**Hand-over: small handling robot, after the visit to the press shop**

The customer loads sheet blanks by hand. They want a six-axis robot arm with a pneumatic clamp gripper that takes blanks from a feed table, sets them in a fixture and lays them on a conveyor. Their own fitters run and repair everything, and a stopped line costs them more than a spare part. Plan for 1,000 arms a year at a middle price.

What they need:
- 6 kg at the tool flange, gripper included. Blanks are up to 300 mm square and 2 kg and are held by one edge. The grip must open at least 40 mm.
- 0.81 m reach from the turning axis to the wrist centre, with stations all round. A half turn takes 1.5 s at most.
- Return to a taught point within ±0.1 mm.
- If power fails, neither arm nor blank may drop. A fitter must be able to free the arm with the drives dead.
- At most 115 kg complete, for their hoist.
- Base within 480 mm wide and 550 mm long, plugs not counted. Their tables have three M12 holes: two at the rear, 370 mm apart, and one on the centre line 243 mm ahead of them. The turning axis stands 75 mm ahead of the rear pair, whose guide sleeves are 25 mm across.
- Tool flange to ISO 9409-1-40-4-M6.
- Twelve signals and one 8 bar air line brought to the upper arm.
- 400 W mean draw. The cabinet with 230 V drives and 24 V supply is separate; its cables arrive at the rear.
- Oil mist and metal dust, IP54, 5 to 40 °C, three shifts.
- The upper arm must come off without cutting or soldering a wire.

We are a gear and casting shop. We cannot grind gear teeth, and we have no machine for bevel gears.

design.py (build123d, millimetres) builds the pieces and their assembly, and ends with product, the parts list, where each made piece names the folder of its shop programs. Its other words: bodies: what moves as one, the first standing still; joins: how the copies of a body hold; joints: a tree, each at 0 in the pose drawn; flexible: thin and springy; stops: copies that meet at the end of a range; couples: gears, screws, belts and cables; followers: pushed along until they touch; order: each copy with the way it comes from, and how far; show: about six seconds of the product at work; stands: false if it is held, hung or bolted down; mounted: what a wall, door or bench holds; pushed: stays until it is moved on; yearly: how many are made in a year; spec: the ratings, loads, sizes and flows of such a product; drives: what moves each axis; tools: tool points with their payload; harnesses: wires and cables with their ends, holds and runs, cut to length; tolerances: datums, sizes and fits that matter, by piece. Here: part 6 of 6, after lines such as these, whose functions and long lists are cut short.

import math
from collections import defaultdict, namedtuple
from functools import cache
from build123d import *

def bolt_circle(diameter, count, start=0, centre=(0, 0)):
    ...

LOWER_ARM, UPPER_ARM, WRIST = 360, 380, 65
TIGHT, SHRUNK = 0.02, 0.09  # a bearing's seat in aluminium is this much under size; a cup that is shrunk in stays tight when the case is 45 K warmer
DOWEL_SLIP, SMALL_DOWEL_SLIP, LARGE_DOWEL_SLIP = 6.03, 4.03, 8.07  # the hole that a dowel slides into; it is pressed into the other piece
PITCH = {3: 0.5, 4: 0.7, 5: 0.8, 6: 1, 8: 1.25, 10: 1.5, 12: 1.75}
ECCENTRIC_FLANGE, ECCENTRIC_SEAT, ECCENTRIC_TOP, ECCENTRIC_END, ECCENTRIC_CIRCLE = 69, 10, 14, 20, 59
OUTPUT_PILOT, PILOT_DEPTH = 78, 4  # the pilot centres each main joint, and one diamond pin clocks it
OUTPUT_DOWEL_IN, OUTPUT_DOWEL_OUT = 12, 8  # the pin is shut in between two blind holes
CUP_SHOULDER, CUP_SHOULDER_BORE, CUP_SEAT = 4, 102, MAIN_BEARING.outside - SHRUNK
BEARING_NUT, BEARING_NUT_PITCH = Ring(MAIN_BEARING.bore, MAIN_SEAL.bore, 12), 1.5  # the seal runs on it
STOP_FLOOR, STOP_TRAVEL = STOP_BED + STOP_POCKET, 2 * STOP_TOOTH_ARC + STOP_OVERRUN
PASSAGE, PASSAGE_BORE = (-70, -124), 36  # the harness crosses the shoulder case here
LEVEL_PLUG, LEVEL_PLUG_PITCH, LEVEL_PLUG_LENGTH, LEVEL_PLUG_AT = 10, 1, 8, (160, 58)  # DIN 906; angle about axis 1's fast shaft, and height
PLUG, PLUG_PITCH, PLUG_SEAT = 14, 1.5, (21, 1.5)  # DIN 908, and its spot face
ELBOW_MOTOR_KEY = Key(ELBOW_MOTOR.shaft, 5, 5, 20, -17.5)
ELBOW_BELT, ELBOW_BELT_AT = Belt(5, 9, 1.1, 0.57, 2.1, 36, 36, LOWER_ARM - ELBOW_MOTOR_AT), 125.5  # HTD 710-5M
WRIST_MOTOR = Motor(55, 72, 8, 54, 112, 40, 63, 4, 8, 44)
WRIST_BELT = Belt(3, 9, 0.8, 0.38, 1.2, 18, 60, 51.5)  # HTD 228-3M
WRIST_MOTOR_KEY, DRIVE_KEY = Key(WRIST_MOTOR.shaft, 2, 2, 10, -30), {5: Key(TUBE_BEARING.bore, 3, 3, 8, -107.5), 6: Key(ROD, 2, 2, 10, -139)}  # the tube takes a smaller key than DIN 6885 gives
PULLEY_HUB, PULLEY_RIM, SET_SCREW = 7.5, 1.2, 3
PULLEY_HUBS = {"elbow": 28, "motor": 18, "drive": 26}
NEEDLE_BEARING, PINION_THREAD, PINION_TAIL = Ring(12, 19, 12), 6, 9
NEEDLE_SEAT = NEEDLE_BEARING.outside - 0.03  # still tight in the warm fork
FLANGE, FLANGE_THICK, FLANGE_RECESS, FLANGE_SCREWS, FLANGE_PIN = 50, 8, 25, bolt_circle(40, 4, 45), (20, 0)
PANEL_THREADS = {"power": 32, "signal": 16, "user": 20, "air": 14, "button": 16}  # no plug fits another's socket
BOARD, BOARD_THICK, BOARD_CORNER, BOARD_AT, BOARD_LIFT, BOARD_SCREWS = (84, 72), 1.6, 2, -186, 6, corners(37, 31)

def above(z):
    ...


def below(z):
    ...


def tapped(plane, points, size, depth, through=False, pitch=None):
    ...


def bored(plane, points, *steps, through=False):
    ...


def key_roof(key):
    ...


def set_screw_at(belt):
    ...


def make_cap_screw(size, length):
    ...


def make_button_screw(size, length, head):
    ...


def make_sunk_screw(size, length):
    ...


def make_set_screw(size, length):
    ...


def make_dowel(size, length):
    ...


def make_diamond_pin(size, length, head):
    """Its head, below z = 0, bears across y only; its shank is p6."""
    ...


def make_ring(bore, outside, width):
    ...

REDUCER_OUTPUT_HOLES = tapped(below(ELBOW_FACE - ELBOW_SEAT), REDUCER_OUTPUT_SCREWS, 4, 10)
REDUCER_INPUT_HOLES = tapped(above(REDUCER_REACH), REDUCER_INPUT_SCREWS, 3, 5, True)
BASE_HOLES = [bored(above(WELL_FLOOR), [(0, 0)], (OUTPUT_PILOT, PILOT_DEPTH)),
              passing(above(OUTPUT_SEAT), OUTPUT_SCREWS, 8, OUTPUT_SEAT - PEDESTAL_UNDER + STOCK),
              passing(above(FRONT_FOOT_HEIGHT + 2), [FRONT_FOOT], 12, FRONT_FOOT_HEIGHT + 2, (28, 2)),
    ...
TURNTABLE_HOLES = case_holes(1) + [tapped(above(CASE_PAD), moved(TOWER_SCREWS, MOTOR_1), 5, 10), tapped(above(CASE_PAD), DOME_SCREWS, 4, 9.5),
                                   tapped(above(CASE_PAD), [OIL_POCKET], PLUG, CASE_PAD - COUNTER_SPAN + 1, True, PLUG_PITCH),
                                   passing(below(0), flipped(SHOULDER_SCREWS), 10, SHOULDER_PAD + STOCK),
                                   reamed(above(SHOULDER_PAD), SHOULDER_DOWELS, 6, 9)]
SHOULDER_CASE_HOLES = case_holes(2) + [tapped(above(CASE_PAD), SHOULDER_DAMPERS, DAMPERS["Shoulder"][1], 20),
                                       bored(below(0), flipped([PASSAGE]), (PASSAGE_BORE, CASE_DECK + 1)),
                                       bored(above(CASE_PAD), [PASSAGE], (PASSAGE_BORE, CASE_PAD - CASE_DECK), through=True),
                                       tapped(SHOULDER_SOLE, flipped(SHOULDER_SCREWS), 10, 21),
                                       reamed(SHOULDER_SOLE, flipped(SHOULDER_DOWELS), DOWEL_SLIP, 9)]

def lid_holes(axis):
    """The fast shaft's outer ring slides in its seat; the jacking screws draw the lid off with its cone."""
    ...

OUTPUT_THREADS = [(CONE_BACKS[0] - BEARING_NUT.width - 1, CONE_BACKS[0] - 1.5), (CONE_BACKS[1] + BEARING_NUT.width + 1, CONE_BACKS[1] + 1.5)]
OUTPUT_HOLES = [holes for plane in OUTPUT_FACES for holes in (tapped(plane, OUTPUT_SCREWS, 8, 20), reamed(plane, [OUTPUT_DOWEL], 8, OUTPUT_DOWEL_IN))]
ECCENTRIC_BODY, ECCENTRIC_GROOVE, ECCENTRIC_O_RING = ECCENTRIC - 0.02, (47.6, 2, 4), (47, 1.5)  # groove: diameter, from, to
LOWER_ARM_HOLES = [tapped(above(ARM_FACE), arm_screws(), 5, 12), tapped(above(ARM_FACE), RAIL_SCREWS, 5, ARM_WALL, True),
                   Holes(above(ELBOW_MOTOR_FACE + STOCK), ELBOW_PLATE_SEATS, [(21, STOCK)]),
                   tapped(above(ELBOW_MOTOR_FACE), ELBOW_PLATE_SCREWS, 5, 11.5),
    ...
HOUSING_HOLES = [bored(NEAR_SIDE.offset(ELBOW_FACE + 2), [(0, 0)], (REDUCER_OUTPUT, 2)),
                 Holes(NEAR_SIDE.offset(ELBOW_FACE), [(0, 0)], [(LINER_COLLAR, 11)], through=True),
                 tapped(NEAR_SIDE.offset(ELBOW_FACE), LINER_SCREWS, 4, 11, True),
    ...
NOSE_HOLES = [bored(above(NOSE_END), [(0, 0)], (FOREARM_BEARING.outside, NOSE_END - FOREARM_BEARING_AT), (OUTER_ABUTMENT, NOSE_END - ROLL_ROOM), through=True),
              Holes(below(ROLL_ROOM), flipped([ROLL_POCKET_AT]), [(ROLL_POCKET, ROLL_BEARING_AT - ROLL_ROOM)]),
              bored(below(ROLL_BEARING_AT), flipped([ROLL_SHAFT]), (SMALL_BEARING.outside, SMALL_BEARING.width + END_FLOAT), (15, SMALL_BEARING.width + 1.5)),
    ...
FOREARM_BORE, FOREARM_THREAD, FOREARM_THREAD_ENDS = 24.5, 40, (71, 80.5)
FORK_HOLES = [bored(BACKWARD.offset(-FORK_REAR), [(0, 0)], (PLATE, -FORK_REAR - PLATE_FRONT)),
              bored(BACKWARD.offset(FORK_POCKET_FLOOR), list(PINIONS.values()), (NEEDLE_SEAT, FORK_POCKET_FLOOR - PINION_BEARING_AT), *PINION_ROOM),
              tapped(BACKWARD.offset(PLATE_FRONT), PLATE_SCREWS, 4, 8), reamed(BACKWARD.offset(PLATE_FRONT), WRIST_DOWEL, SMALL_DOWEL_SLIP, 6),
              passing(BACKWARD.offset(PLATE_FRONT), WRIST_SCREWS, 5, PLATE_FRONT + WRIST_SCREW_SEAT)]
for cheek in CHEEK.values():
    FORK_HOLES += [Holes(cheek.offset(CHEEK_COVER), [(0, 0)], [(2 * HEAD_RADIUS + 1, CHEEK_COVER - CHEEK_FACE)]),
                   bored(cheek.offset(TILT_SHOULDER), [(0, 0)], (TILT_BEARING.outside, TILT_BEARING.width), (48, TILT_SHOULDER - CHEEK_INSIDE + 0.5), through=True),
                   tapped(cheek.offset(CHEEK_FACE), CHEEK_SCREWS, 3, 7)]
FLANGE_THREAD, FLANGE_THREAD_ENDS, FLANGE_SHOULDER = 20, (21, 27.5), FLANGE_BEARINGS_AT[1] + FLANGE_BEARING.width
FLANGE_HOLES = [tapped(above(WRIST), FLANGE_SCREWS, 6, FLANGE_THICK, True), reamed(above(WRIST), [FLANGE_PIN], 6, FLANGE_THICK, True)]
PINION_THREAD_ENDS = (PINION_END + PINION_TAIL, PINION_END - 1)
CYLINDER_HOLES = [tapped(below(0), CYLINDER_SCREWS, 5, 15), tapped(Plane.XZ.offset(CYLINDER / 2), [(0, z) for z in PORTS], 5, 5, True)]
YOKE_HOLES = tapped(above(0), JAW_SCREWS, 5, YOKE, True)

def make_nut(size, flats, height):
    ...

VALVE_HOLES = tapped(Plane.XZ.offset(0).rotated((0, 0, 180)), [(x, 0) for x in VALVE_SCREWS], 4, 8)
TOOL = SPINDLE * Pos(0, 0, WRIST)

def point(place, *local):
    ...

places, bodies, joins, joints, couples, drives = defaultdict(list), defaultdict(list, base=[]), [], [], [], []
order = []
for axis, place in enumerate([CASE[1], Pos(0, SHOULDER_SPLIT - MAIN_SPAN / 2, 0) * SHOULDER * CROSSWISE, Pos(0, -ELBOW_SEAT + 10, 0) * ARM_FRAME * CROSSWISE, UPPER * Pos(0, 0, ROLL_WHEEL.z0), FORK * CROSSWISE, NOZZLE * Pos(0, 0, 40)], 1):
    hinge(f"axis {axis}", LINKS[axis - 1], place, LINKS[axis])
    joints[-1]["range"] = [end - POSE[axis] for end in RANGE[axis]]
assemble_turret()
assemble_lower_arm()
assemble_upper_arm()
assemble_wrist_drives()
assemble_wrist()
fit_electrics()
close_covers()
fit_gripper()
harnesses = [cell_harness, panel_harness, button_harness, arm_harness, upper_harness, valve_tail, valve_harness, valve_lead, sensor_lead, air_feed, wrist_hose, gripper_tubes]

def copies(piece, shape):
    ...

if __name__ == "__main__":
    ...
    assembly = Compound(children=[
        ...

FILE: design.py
        *copies("Screw M8x20, thread lock", make_cap_screw(8, 20)),  # Screw M8x20, thread lock
        *copies("Screw M8x30, thread lock", make_cap_screw(8, 30)),  # Screw M8x30, thread lock
        *copies("Screw M10x60", make_cap_screw(10, 60)),  # Screw M10x60
        *copies("Screw M12x25, thread lock", make_cap_screw(12, 25)),  # Screw M12x25, thread lock
        *copies("Button screw", make_button_screw(4, 8, 7.6)),  # Button screw
        *copies("Bell screw, thread lock", make_button_screw(4, 8, 7.6)),  # Bell screw, thread lock
        *copies("Liner screw, thread lock", make_button_screw(4, 8, 7.6)),  # Liner screw, thread lock
        *copies("Stop cover screw, thread lock", make_button_screw(5, 12, 9.5)),  # Stop cover screw, thread lock
        *copies("Guide screw, thread lock", make_button_screw(8, 16, 14)),  # Guide screw, thread lock
        *copies("Cylinder screw, thread lock", make_sunk_screw(5, 30)),  # Cylinder screw, thread lock
        *copies("Cheek screw", make_sunk_screw(3, 12)),  # Cheek screw
        *copies("Set screw, thread lock", make_set_screw(SET_SCREW, 4)),  # Set screw, thread lock
        *copies("Dowel", make_dowel(6, 16)),  # Dowel
        *copies("Diamond dowel", make_diamond_pin(6, 16, 8)),  # Diamond dowel
        *copies("Output dowel", make_diamond_pin(8, OUTPUT_DOWEL_IN + OUTPUT_DOWEL_OUT, OUTPUT_DOWEL_OUT)),  # Output dowel
        *copies("Wrist dowel", make_dowel(4, 20)),  # Wrist dowel
        *copies("Standoff", make_ring(3, 4.2, BOARD_LIFT)),  # Standoff
        *copies("Stud", make_dowel(4, 10)),  # Stud
        *copies("Nut", make_nut(4, 7, 3.2)),  # Nut
    ])


# ================================================================ product
def male(size, pitch, z0, z1):
    return {"male": True, "d": size, "pitch": pitch, "from": [0, 0, z0], "to": [0, 0, z1]}


def female(*sets):
    return [{"male": False, "d": h.steps[0][0], "pitch": h.pitch, "from": point(h.plane.location, x, y, 0), "to": point(h.plane.location, x, y, -h.steps[0][1])} for h in sets for x, y in h.points]


def hub_thread(belt, key, hub):
    return female(tapped(Plane.YZ.offset(hub / 2), [(0, set_screw_at(belt))], SET_SCREW, hub / 2 - key_roof(key)))


def close_holes(sets, position=0.045):
    """The seat of a pressed ring is held about its size; other seats, pilots and dowel holes are H7."""
    tight = {CUP_SEAT: [-TIGHT, TIGHT], NEEDLE_SEAT: "JS7"}
    fits = [(h.steps[0][0], point(h.plane.location, x, y, -1.5)) for h in sets if h.kind in ("bored", "reamed") and h.steps[0][0] != PASSAGE_BORE for x, y in h.points]
    return {"general": "ISO 2768-mK", "features": [{"at": at, "d": d, "size": tight.get(d, "H7"), "position": position} for d, at in fits]}


def main_joint(sets):
    """The pilot, and the diamond pin's hole, whose jig is centred in the pilot."""
    return close_holes([h for h in sets if h.steps[0][0] in (OUTPUT_PILOT, LARGE_DOWEL_SLIP)], 0.1)


ORANGE, STEEL, ZINC, SCREW = "#e2491b paint", "ground steel", "zinc steel", "blackened steel"
CAST, ALLOY, SHEET, GEAR_STEEL = "aluminium A356", "aluminium 6061-T6", "galvanised steel DX51D", "alloy steel 42CrMo4"
# The motors are ordered with the shafts, pinions, shaft seals and sockets drawn. They give their rated power at 3000 rpm.
SERVO = {watts: f"AC servo motor 230 V {watts} W, {torque} N m, 4500 rpm at most, with resolver and 24 V spring brake {brake} N m" for watts, torque, brake in ((750, 2.4, 3.2), (400, 1.27, 1.5), (200, 0.64, 0.8))}
STRAIN_WAVE = "strain wave reducer with hollow shaft and crossed roller bearing, size 25, ratio 100, rated 67 N m"
BEVEL_SET = "bevel gear set, module 1, 13 and 76 teeth, case hardened and lapped"
TAPER_BEARING = "taper roller bearing 32916, 80 x 110 x 20"
SLOW_TAPER_BEARING = "taper roller bearing 32004, 20 x 42 x 15"
CROSSED_ROLLER = "crossed roller bearing 60 x 90 x 13, preloaded, 24.3 kN"
ANGULAR_BEARING = "angular contact ball bearing 71904 AC, 20 x 37 x 9, 25 degrees, 4 kN"
AIR_UNION = "rotary air union for an ISO 9409-1-40 flange, two passages, 10 bar"
AIR_CYLINDER = "compact air cylinder 25 x 50 with guide rods, 6 bar"

product = {
    "name": "Six-axis industrial robot arm with a pneumatic gripper",
    "yearly": 1000,
    "pieces": {
        "Base": {"folder": "base", "material": "ductile iron", "finish": ORANGE},
        "Floor cover": {"folder": "floor_cover", "material": SHEET, "finish": ZINC},
        "Stop slider": {"folder": "stop_slider", "material": "steel C45", "finish": ZINC},
        "Stop cover": {"folder": "stop_cover", "material": "mild steel S235", "finish": ORANGE},
        "Bell mouth": {"folder": "bell_mouth", "material": "acetal (POM)", "finish": "black plastic"},
        "Connector plate": {"folder": "connector_plate", "material": ALLOY, "finish": ORANGE},
        "Plate gasket": {"folder": "plate_gasket", "material": "rubber NBR", "finish": "black rubber"},
        "Board tray": {"folder": "board_tray", "material": SHEET, "finish": ZINC},
        "Measurement board": {"folder": "measurement_board", "material": "FR4", "finish": "green plastic"},
        "Turntable": {"folder": "turntable", "material": CAST, "finish": ORANGE},
        "Turntable lid": {"folder": "turntable_lid", "material": CAST, "finish": ORANGE},
        "Shoulder case": {"folder": "shoulder_case", "material": CAST, "finish": ORANGE},
        "Shoulder lid": {"folder": "shoulder_lid", "material": CAST, "finish": ORANGE},

        "Motor tower": {"folder": "motor_tower", "material": CAST, "finish": ORANGE},
        "Tower cap": {"folder": "tower_cap", "material": CAST, "finish": ORANGE},
        "Cable cover": {"folder": "cable_cover", "material": CAST, "finish": ORANGE},
        "Cable box": {"folder": "cable_box", "material": CAST, "finish": ORANGE},
        "Cable box lid": {"folder": "cable_box_lid", "material": "mild steel S235", "finish": ORANGE},
        "Lower arm": {"folder": "lower_arm", "material": CAST, "finish": ORANGE},
        "Arm cover": {"folder": "arm_cover", "material": CAST, "finish": ORANGE},
        "Upper housing": {"folder": "upper_housing", "material": CAST, "finish": ORANGE},
        "Rear cover": {"folder": "rear_cover", "material": CAST, "finish": ORANGE},
        "Nose": {"folder": "nose", "material": CAST, "finish": ORANGE},
        "Nose ring": {"folder": "nose_ring", "material": ALLOY, "finish": ORANGE},
        "Wrist fork": {"folder": "wrist_fork", "material": CAST, "finish": ORANGE},
        "Output wheel": {"folder": "output_wheel", "material": GEAR_STEEL, "finish": STEEL, "threads": [male(BEARING_NUT.bore, BEARING_NUT_PITCH, *ends) for ends in OUTPUT_THREADS]},
        "Bearing nut, thread lock": {"folder": "bearing_nut", "material": GEAR_STEEL, "finish": STEEL, "threads": [dict(male(BEARING_NUT.bore, BEARING_NUT_PITCH, 0, BEARING_NUT.width), male=False)]},
        "Slow shaft": {"folder": "slow_shaft", "material": GEAR_STEEL, "finish": STEEL},
        "Slow wheel": {"folder": "slow_wheel", "material": GEAR_STEEL, "finish": STEEL},
        "Fast shaft": {"folder": "fast_shaft", "material": GEAR_STEEL, "finish": STEEL},
        "Fast wheel": {"folder": "fast_wheel", "material": GEAR_STEEL, "finish": STEEL},
        "Eccentric cap": {"folder": "eccentric_cap", "material": "steel C45", "finish": ORANGE},
        "Roll wheel": {"folder": "roll_wheel", "material": GEAR_STEEL, "finish": STEEL},
        "Roll shaft": {"folder": "roll_shaft", "material": GEAR_STEEL, "finish": STEEL},
        "Roll first wheel": {"folder": "roll_first_wheel", "material": GEAR_STEEL, "finish": STEEL},
        "Tube gear": {"folder": "tube_gear", "material": GEAR_STEEL, "finish": STEEL},
        "Rod gear": {"folder": "rod_gear", "material": GEAR_STEEL, "finish": STEEL},
        "Tilt wheel": {"folder": "tilt_wheel", "material": GEAR_STEEL, "finish": STEEL},
        "Turn wheel": {"folder": "turn_wheel", "material": GEAR_STEEL, "finish": STEEL},
        "Cable guide": {"folder": "cable_guide", "material": "acetal (POM)", "finish": "black plastic"},
        "Elbow liner": {"folder": "elbow_liner", "material": "acetal (POM)", "finish": "black plastic"},
        "Cable rail": {"folder": "cable_rail", "material": SHEET, "finish": ZINC},
        "Cable hanger": {"folder": "cable_hanger", "material": SHEET, "finish": ZINC},
        "Elbow motor plate": {"folder": "elbow_motor_plate", "material": "mild steel S235", "finish": ZINC},
        "Arm gasket": {"folder": "arm_gasket", "material": "rubber NBR", "finish": "black rubber"},
        "Rear gasket": {"folder": "rear_gasket", "material": "rubber NBR", "finish": "black rubber"},
        "Side cover": {"folder": "side_cover", "material": ALLOY, "finish": ORANGE},
        "Cheek cover": {"folder": "cheek_cover", "material": ALLOY, "finish": ORANGE},
        "Forearm": {"folder": "forearm", "material": "ductile iron", "finish": ORANGE, "threads": [male(FOREARM_THREAD, 1.5, *FOREARM_THREAD_ENDS)]},
        "Elbow pulley": {"folder": "elbow_pulley", "material": ALLOY, "finish": "aluminium"},
        "Wrist motor plate": {"folder": "wrist_motor_plate", "material": ALLOY, "finish": "aluminium"},
        "Bearing plate": {"folder": "bearing_plate", "material": ALLOY, "finish": "aluminium"},
        "Torque arm": {"folder": "torque_arm", "material": ALLOY, "finish": "aluminium"},
        "Gripper frame": {"folder": "gripper_frame", "material": ALLOY, "finish": "aluminium"},
        "Jaw": {"folder": "jaw", "material": ALLOY, "finish": "aluminium"},
        "Hose mast": {"folder": "hose_mast", "material": ALLOY, "finish": "aluminium"},
        "Drive tube": {"folder": "drive_tube", "material": "steel C45", "finish": STEEL},
        "Drive rod": {"folder": "drive_rod", "material": "steel C45", "finish": STEEL},
        "Pinion spacer": {"folder": "pinion_spacer", "material": "steel C45", "finish": "steel"},
        "Tilt housing": {"folder": "tilt_housing", "material": "cast steel", "finish": ORANGE},
        "Flange cartridge": {"folder": "flange_cartridge", "material": "steel C45", "finish": "blackened steel"},
        "Tilt trunnion": {"folder": "tilt_trunnion", "material": "alloy steel 42CrMo4", "finish": STEEL},
        "Hollow trunnion": {"folder": "hollow_trunnion", "material": "alloy steel 42CrMo4", "finish": STEEL},
        "Cross shaft": {"folder": "cross_shaft", "material": "alloy steel 42CrMo4", "finish": STEEL},
        "Tool flange": {"folder": "tool_flange", "material": "alloy steel 42CrMo4", "finish": "nickel", "threads": [male(FLANGE_THREAD, 1, *FLANGE_THREAD_ENDS)]},
        "Valve bracket": {"folder": "valve_bracket", "material": "mild steel S235", "finish": "dark grey paint"},
        "Fixed finger": {"folder": "fixed_finger", "material": CAST, "finish": "aluminium"},
        "Jaw pad": {"folder": "jaw_pad", "material": "rubber NR", "finish": "#8a4a32 rubber"},
        "Axis 1 motor stator": {"bought": SERVO[750], "material": "aluminium", "finish": "black paint", "grams": 2900},
        "Axis 1 motor rotor": {"bought": SERVO[750], "material": "steel", "finish": STEEL, "grams": 1100},
        "Axis 2 motor stator": {"bought": SERVO[750], "material": "aluminium", "finish": ORANGE, "grams": 2900},
        "Axis 2 motor rotor": {"bought": SERVO[750], "material": "steel", "finish": STEEL, "grams": 1100},
        "Axis 3 motor stator": {"bought": SERVO[400], "material": "aluminium", "finish": "black paint", "grams": 1300},
        "Axis 3 motor rotor": {"bought": SERVO[400], "material": "steel", "finish": STEEL, "grams": 500},
        "Axis 4 motor stator": {"bought": SERVO[200], "material": "aluminium", "finish": "black paint", "grams": 900},
        "Axis 4 motor rotor": {"bought": SERVO[200], "material": "steel", "finish": STEEL, "grams": 350},
        "Wrist motor stator": {"bought": SERVO[200], "material": "aluminium", "finish": "black paint", "grams": 900, "threads": female(tapped(below(0), bolt_circle(WRIST_MOTOR.circle, 4, 45), WRIST_MOTOR.screw, WRIST_MOTOR.plate))},
        "Wrist motor rotor": {"bought": SERVO[200], "material": "steel", "finish": STEEL, "grams": 350},
        "Elbow reducer housing": {"bought": STRAIN_WAVE, "material": "alloy steel", "finish": "grey steel", "grams": 1428},
        "Elbow reducer output": {"bought": STRAIN_WAVE, "material": "bearing steel", "finish": STEEL, "grams": 420, "threads": female(REDUCER_OUTPUT_HOLES)},
        "Elbow reducer input": {"bought": STRAIN_WAVE, "material": "alloy steel", "finish": STEEL, "grams": 200, "threads": female(REDUCER_INPUT_HOLES)},
        "Bevel pinion": {"bought": BEVEL_SET, "material": "hardened steel", "finish": STEEL, "grams": 102, "threads": [male(PINION_THREAD, PITCH[PINION_THREAD], *PINION_THREAD_ENDS)]},
        "Crown wheel": {"bought": BEVEL_SET, "material": "hardened steel", "finish": STEEL, "grams": 170},
        "Mitre gear": {"bought": "mitre gear, module 1.5, 20 teeth, case hardened and lapped", "material": "hardened steel", "finish": STEEL, "grams": 30},
        "Taper bearing cone": {"bought": TAPER_BEARING, "material": "bearing steel", "finish": STEEL, "grams": 380},
        "Taper bearing cup": {"bought": TAPER_BEARING, "material": "bearing steel", "finish": STEEL, "grams": 170},
        "Slow bearing cone": {"bought": SLOW_TAPER_BEARING, "material": "bearing steel", "finish": STEEL, "grams": 65},
        "Slow bearing cup": {"bought": SLOW_TAPER_BEARING, "material": "bearing steel", "finish": STEEL, "grams": 33},
        "Bearing 6001 inner ring": {"bought": "BEARING 6001"},
        "Bearing 6001 outer ring": {"bought": "BEARING 6001"},
        "Bearing 698 inner ring": {"bought": "BEARING 698"},
        "Bearing 698 outer ring": {"bought": "BEARING 698"},
        "Needle bearing": {"bought": "needle roller bearing NK 12/12, 12 x 19 x 12, 6.4 kN", "material": "bearing steel", "finish": STEEL, "grams": 12},
        "Bearing 6802 inner ring": {"bought": "BEARING 6802"},
        "Bearing 6802 outer ring": {"bought": "BEARING 6802"},
        "Forearm bearing inner ring": {"bought": CROSSED_ROLLER, "material": "bearing steel", "finish": STEEL, "grams": 120},
        "Forearm bearing outer ring": {"bought": CROSSED_ROLLER, "material": "bearing steel", "finish": STEEL, "grams": 180},
        "Tilt bearing inner ring": {"bought": "thin section bearing 40 x 52 x 7, radial, sealed, 3.4 kN", "material": "bearing steel", "finish": STEEL, "grams": 16},
        "Tilt bearing outer ring": {"bought": "thin section bearing 40 x 52 x 7, radial, sealed, 3.4 kN", "material": "bearing steel", "finish": STEEL, "grams": 16},
        "Flange bearing inner ring": {"bought": ANGULAR_BEARING, "material": "bearing steel", "finish": STEEL, "grams": 14},
        "Flange bearing outer ring": {"bought": ANGULAR_BEARING, "material": "bearing steel", "finish": STEEL, "grams": 22},
        "Main seal": {"bought": "rotary shaft seal 95 x 110 x 9, type A, FKM", "material": "rubber FKM", "finish": "black rubber", "grams": 48},
        "Forearm seal": {"bought": "rotary shaft seal 70 x 85 x 8, type A, FKM", "material": "rubber FKM", "finish": "black rubber", "grams": 32},
        "Tail seal": {"bought": "rotary shaft seal 30 x 42 x 7, type A, FKM", "material": "rubber FKM", "finish": "black rubber", "grams": 11},
        "Flange seal": {"bought": "rotary shaft seal 28 x 40 x 7, type A, FKM", "material": "rubber FKM", "finish": "black rubber", "grams": 10},
        "Slow shaft shim": {"bought": "shim ring 36 x 42 x 0.3, chosen for the preload", "material": "steel", "finish": STEEL, "grams": 0.9},
        "Trunnion shim": {"bought": "shim ring 40 x 44 x 0.3, chosen for the mesh", "material": "steel", "finish": STEEL, "grams": 0.6},
        "Cross shaft shim": {"bought": "shim ring 12 x 15 x 0.3, chosen for the mesh", "material": "steel", "finish": STEEL, "grams": 0.2},
        "Mitre shim": {"bought": "shim ring DIN 988 10 x 16 x 0.3, chosen for the mesh", "material": "steel", "finish": STEEL, "grams": 0.3},
        "Pinion shim": {"bought": "shim ring DIN 988 8 x 14 x 0.3, chosen for the mesh", "material": "steel", "finish": STEEL, "grams": 0.2},
        "Flange spacer": {"bought": "shim ring DIN 988 20 x 28 x 2, chosen for the preload", "material": "steel", "finish": STEEL, "grams": 4.7},
        "Motor O-ring": {"bought": "ORING 65x2.5", "material": "rubber FKM", "finish": "black rubber"},
        "Eccentric O-ring": {"bought": "ORING 47x1.5", "material": "rubber FKM", "finish": "black rubber"},
        "Nose O-ring": {"bought": "ORING 87x1.5", "material": "rubber FKM", "finish": "black rubber"},
        "Washer M8": {"bought": "ISO7089 M8"},
        "Washer M6": {"bought": "ISO7089 M6"},
        "Keeper washer": {"bought": "large washer ISO 7093 4.3 x 12 x 1", "material": "steel", "finish": ZINC, "grams": 0.8},
        "Toothed washer": {"bought": "serrated lock washer DIN 6798 A 4.3", "material": "steel", "finish": ZINC, "grams": 0.1},
        "Thrust washer": {"bought": "bronze thrust washer 8 x 12 x 1.5", "material": "bronze", "finish": "bronze", "grams": 0.8},
        "Flange pin": {"bought": "diamond locating pin 6 x 16, hardened", "material": "hardened steel", "finish": STEEL, "grams": 3},
        "Bush": {"bought": "wrapped composite bush 8 x 10 x 10", "material": "bronze", "finish": "bronze", "grams": 2},
        "Forearm nut, thread lock": {"bought": "lock nut KM8 M40x1.5", "material": "steel", "finish": STEEL, "grams": 85, "threads": [dict(male(FOREARM_THREAD, 1.5, 0, 9), male=False)]},
        "Flange nut, thread lock": {"bought": "lock nut KM4 M20x1", "material": "steel", "finish": STEEL, "grams": 19, "threads": [dict(male(FLANGE_THREAD, 1, 0, 6), male=False)]},
        "Pinion nut, thread lock": {"bought": "ISO4032 M6"},
        "Key 8x20": {"bought": "parallel key DIN6885 A 8 x 7 x 20, steel C45", "material": "steel C45", "finish": STEEL},
        "Key 5x20": {"bought": "parallel key DIN6885 A 5 x 5 x 20, steel C45", "material": "steel C45", "finish": STEEL},
        "Key 5x10": {"bought": "parallel key DIN6885 A 5 x 5 x 10, steel C45", "material": "steel C45", "finish": STEEL},
        "Key 3x10": {"bought": "parallel key DIN6885 A 3 x 3 x 10, steel C45", "material": "steel C45", "finish": STEEL},
        "Key 3x8": {"bought": "parallel key DIN6885 A 3 x 3 x 8, steel C45", "material": "steel C45", "finish": STEEL},
        "Key 2x10": {"bought": "parallel key DIN6885 A 2 x 2 x 10, steel C45", "material": "steel C45", "finish": STEEL},
        "Elbow belt": {"bought": "timing belt HTD 710-5M, 9 wide", "material": "rubber", "finish": "black rubber", "grams": 24, "flexible": True},
        "Wrist belt": {"bought": "timing belt HTD 228-3M, 9 wide", "material": "rubber", "finish": "black rubber", "grams": 5, "flexible": True},
        "Elbow motor pulley": {"bought": "timing pulley HTD 5M, 36 teeth, bore 14 with keyway", "material": "aluminium 6061", "finish": "aluminium", "grams": 90, "threads": hub_thread(ELBOW_BELT, ELBOW_MOTOR_KEY, PULLEY_HUBS["elbow"])},
        "Wrist motor pulley": {"bought": "timing pulley HTD 3M, 18 teeth, bore 8 with keyway", "material": "aluminium 6061", "finish": "aluminium", "grams": 10, "threads": hub_thread(WRIST_BELT, WRIST_MOTOR_KEY, PULLEY_HUBS["motor"])},
        "Tube pulley": {"bought": "timing pulley HTD 3M, 60 teeth, bore 15 with keyway", "material": "aluminium 6061", "finish": "aluminium", "grams": 83, "threads": hub_thread(WRIST_BELT, DRIVE_KEY[5], PULLEY_HUBS["drive"])},
        "Rod pulley": {"bought": "timing pulley HTD 3M, 60 teeth, bore 8 with keyway", "material": "aluminium 6061", "finish": "aluminium", "grams": 88, "threads": hub_thread(WRIST_BELT, DRIVE_KEY[6], PULLEY_HUBS["drive"])},
        "Oil plug": {"bought": "screw plug DIN908 M14x1.5, steel, with sealing ring", "material": "steel", "finish": ORANGE, "grams": 16, "threads": [male(PLUG, PLUG_PITCH, 0, -10)]},
        "Level plug": {"bought": "taper screw plug DIN906 M10x1, steel, with thread sealant", "material": "steel", "finish": ORANGE, "grams": 3.5, "threads": [male(LEVEL_PLUG, LEVEL_PLUG_PITCH, 0, -LEVEL_PLUG_LENGTH)]},
        "Shoulder damper": {"bought": "polyurethane stop buffer 32 x 20 with steel sleeve", "material": "polyurethane", "finish": "#d9a877 plastic", "grams": 22},
        "Elbow damper": {"bought": "polyurethane stop buffer 24 x 14 with steel sleeve", "material": "polyurethane", "finish": "#d9a877 plastic", "grams": 10},
        "Stop buffer": {"bought": "polyurethane buffer rod 25 x 63, 95 Shore A", "material": "polyurethane", "finish": "#d9a877 plastic", "grams": 36},
        "Grommet": {"bought": "slit rubber sealing grommet for a 22 mm hole", "material": "rubber", "finish": "black rubber", "grams": 5},
        "Passage grommet": {"bought": "slit rubber sealing grommet for a 36 mm bore", "material": "rubber", "finish": "black rubber", "grams": 11},
        "Power socket": {"bought": "panel socket M32, 26 pins, 13 A 500 V, IP67, with solder cups and a sealing grommet over them", "material": "brass", "finish": "nickel", "grams": 120, "threads": [male(PANEL_THREADS["power"], 1.5, 0, -12)]},
        "Signal socket": {"bought": "panel socket M16, 8 pins, 5 A, IP67, with solder cups", "material": "brass", "finish": "nickel", "grams": 26, "threads": [male(PANEL_THREADS["signal"], 1.5, 0, -10)]},
        "User inlet": {"bought": "panel socket M20, 17 pins, 2 A, IP67, with solder cups", "material": "brass", "finish": "nickel", "grams": 40, "threads": [male(PANEL_THREADS["user"], 1.5, 0, -10)]},
        "User socket": {"bought": "panel socket M20, 17 pins, 2 A, IP67, with 0.6 m PTFE leads", "material": "brass", "finish": "nickel", "grams": 40, "threads": [male(PANEL_THREADS["user"], 1.5, 0, -10)]},
        "Conduit gland": {"bought": "conduit gland M20 with a 4-pole feed-through and leads, IP67", "material": "PA6", "finish": "grey plastic", "grams": 15, "threads": [male(PANEL_THREADS["user"], 1.5, 0, -10)]},
        "Air coupling": {"bought": "push-in bulkhead coupling M14, 6 mm tube, 10 bar", "material": "brass", "finish": "nickel", "grams": 20, "threads": [male(PANEL_THREADS["air"], 1.5, 0, -14)]},
        "Brake release button": {"bought": "panel push button 16 mm, momentary, recessed, 3 A", "material": "stainless steel", "finish": "stainless steel", "grams": 15, "threads": [male(PANEL_THREADS["button"], 1.5, 0, -18)]},
        "Battery": {"bought": "lithium backup cell 3.6 V 2.6 Ah, size AA, with protection and lead", "material": "steel", "finish": "blue plastic", "grams": 20},
        "Battery clip": {"bought": "P-clip 15 mm, band 12 wide, rubber-lined steel, M4", "material": "steel", "finish": ZINC, "grams": 7},
        "Hose clip": {"bought": "cushioned hose clip for a 14 mm bundle, M5", "material": "steel", "finish": ZINC, "grams": 7},
        "Sensor box": {"bought": "sensor distribution box, two capped M12 sockets, 24 V", "material": "PA6", "finish": "#c9ccd0 plastic", "grams": 180},
        "Valve terminal": {"bought": "valve terminal: 3/2 shut-off valve, regulator set to 6 bar with check valve, bistable 5/2 valve; three solenoids 24 V 1 W, 8 bar", "material": "aluminium", "finish": "#55585e plastic", "grams": 420, "threads": female(VALVE_HOLES)},
        "Conduit elbow": {"bought": "conduit elbow with a 4-pole feed-through and an M8 stud", "material": "PA6", "finish": "grey plastic", "grams": 20, "threads": [male(8, PITCH[8], 0, -8)]},
        "Clamp cylinder body": {"bought": AIR_CYLINDER, "material": "aluminium", "finish": "#8b8d94 paint", "grams": 300, "threads": female(*CYLINDER_HOLES)},
        "Clamp cylinder rod": {"bought": AIR_CYLINDER, "material": "stainless steel", "finish": "stainless steel", "grams": 110, "threads": female(YOKE_HOLES)},
        "Air union rotor": {"bought": AIR_UNION, "material": "aluminium", "finish": "aluminium", "grams": 290},
        "Air union stator": {"bought": AIR_UNION, "material": "aluminium", "finish": "aluminium", "grams": 130},
        "Guide sleeve": {"bought": "round spacer M8 x 3, bore 8.4, outside 12, steel", "material": "steel", "finish": ZINC, "grams": 1.4},
        "Spacer": {"bought": "round spacer M3 x 3, bore 3.2, outside 6, aluminium", "material": "aluminium", "finish": "aluminium", "grams": 0.2},
        "Throttle elbow": {"bought": "push-in throttle elbow M5, 4 mm tube, 10 bar", "material": "brass", "finish": "nickel", "grams": 9, "threads": [male(5, PITCH[5], 0, -4)]},
        "Screw M3x6": {"bought": "ISO4762 M3x6", "finish": SCREW},
        "Screw M3x8": {"bought": "ISO4762 M3x8", "finish": SCREW},
        "Screw M3x12": {"bought": "ISO4762 M3x12", "finish": SCREW},
        "Screw M3x20, thread lock": {"bought": "ISO4762 M3x20", "finish": SCREW},
        "Screw M4x8": {"bought": "ISO4762 M4x8", "finish": SCREW},
        "Screw M4x10, thread lock": {"bought": "ISO4762 M4x10", "finish": SCREW},
        "Screw M4x12, thread lock": {"bought": "ISO4762 M4x12", "finish": SCREW},
        "Screw M4x14": {"bought": "ISO4762 M4x14", "finish": SCREW},
        "Screw M4x16, thread lock": {"bought": "ISO4762 M4x16", "finish": SCREW},
        "Screw M4x20": {"bought": "ISO4762 M4x20", "finish": SCREW},
        "Screw M4x25": {"bought": "ISO4762 M4x25", "finish": SCREW},
        "Screw M4x30": {"bought": "ISO4762 M4x30", "finish": SCREW},
        "Screw M5x10, thread lock": {"bought": "ISO4762 M5x10", "finish": SCREW},
        "Screw M5x14": {"bought": "ISO4762 M5x14", "finish": SCREW},
        "Screw M5x16": {"bought": "ISO4762 M5x16", "finish": SCREW},
        "Screw M5x20": {"bought": "ISO4762 M5x20", "finish": SCREW},
        "Screw M5x35": {"bought": "ISO4762 M5x35", "finish": SCREW},
        "Screw M6x20": {"bought": "ISO4762 M6x20", "finish": SCREW},
        "Screw M6x55": {"bought": "ISO4762 M6x55", "finish": SCREW},
        "Screw M8x20, thread lock": {"bought": "ISO4762 M8x20 10.9", "finish": SCREW},
        "Screw M8x30, thread lock": {"bought": "ISO4762 M8x30 10.9", "finish": SCREW},
        "Screw M10x60": {"bought": "ISO4762 M10x60", "finish": SCREW},
        "Screw M12x25, thread lock": {"bought": "ISO4762 M12x25 10.9", "finish": SCREW},
        "Button screw": {"bought": "ISO7380 M4x8"},
        "Bell screw, thread lock": {"bought": "ISO7380 M4x8"},
        "Liner screw, thread lock": {"bought": "ISO7380 M4x8"},
        "Stop cover screw, thread lock": {"bought": "ISO7380 M5x12"},
        "Guide screw, thread lock": {"bought": "ISO7380 M8x16"},
        "Cylinder screw, thread lock": {"bought": "ISO10642 M5x30", "finish": SCREW},
        "Cheek screw": {"bought": "ISO10642 M3x12", "finish": ORANGE},
        "Set screw, thread lock": {"bought": "ISO4026 M3x4"},
        "Dowel": {"bought": "ISO2338 6x16"},
        "Diamond dowel": {"bought": "diamond locating pin 6 x 16, head 8 long, hardened", "material": "hardened steel", "finish": STEEL, "grams": 2.9},
        "Output dowel": {"bought": "diamond locating pin 8 x 20, head 8 long, hardened", "material": "hardened steel", "finish": STEEL, "grams": 6.6},
        "Wrist dowel": {"bought": "ISO2338 4x20"},
        "Standoff": {"bought": "STANDOFF M3x6"},
        "Stud": {"bought": "STUD M4x10"},
        "Nut": {"bought": "ISO4032 M4"},
    },
    "bodies": bodies,
    "joins": joins,
    "joints": joints,
    "couples": couples,
    "followers": [{"joint": "stop slider", "between": ["Stop slider-1", "Turntable lid-1"], "pushed": True}],
    "stops": [{"joint": "stop slider", "at": side * STOP_TRAVEL, "between": ["Stop slider-1", f"Stop buffer-{k}"]} for k, side in enumerate((-1, 1), 1)],
    "drives": drives,
    "tools": [{"on": "Tool flange-1", "at": point(TOOL), "payload_kg": 6}],
    "harnesses": harnesses,
    "order": order,
    "show": [
        {"move": {"axis 2": -22, "axis 3": 8, "axis 5": -16, "jaw 1": -40, "jaw 2": -40, "jaw 3": -40}, "seconds": 0.8},
        {"move": {"axis 1": -100, "axis 2": -8, "axis 3": 22, "axis 5": -48, "axis 6": 80}, "seconds": 1.5},
        {"move": {"jaw 1": 4, "jaw 2": 4, "jaw 3": 4}, "seconds": 0.4},
        {"move": {"axis 1": -45, "axis 2": -45, "axis 3": 10, "axis 4": 55, "axis 5": -40, "axis 6": 0}, "seconds": 1.3},
        {"move": {"axis 1": 25, "axis 2": -15, "axis 3": 12, "axis 4": -25, "axis 5": -30, "axis 6": -50}, "seconds": 1.3},
        {"move": {"jaw 1": -40, "jaw 2": -40, "jaw 3": -40}, "seconds": 0.4},
        {"move": {name: 0 for name in ("axis 1", "axis 2", "axis 3", "axis 4", "axis 5", "axis 6", "jaw 1", "jaw 2", "jaw 3")}, "seconds": 1},
    ],
    "tolerances": {"Turntable": close_holes(TURNTABLE_HOLES), "Turntable lid": close_holes(lid_holes(1)), "Shoulder case": close_holes(SHOULDER_CASE_HOLES),
                   "Shoulder lid": close_holes(lid_holes(2)), "Upper housing": close_holes(HOUSING_HOLES), "Nose": close_holes(NOSE_HOLES), "Wrist fork": close_holes(FORK_HOLES),
                   "Base": main_joint(BASE_HOLES), "Lower arm": main_joint(LOWER_ARM_HOLES), "Output wheel": close_holes(OUTPUT_HOLES, 0.1),
                   "Tool flange": close_holes(FLANGE_HOLES + [bored(above(WRIST), [(0, 0)], (FLANGE_RECESS, 4))]),
                   "Eccentric cap": {"general": "ISO 2768-mK", "features": [{"at": [ECCENTRIC_BODY / 2, 0, ECCENTRIC_SEAT - 3], "size": "js6"}]}},
    "stands": False,
    "mounted": ["Base-1"],
    "spec": {"grams": 103000, "watts": 400, "mates": [["Tool flange-1", "PCD 40"]]},
}
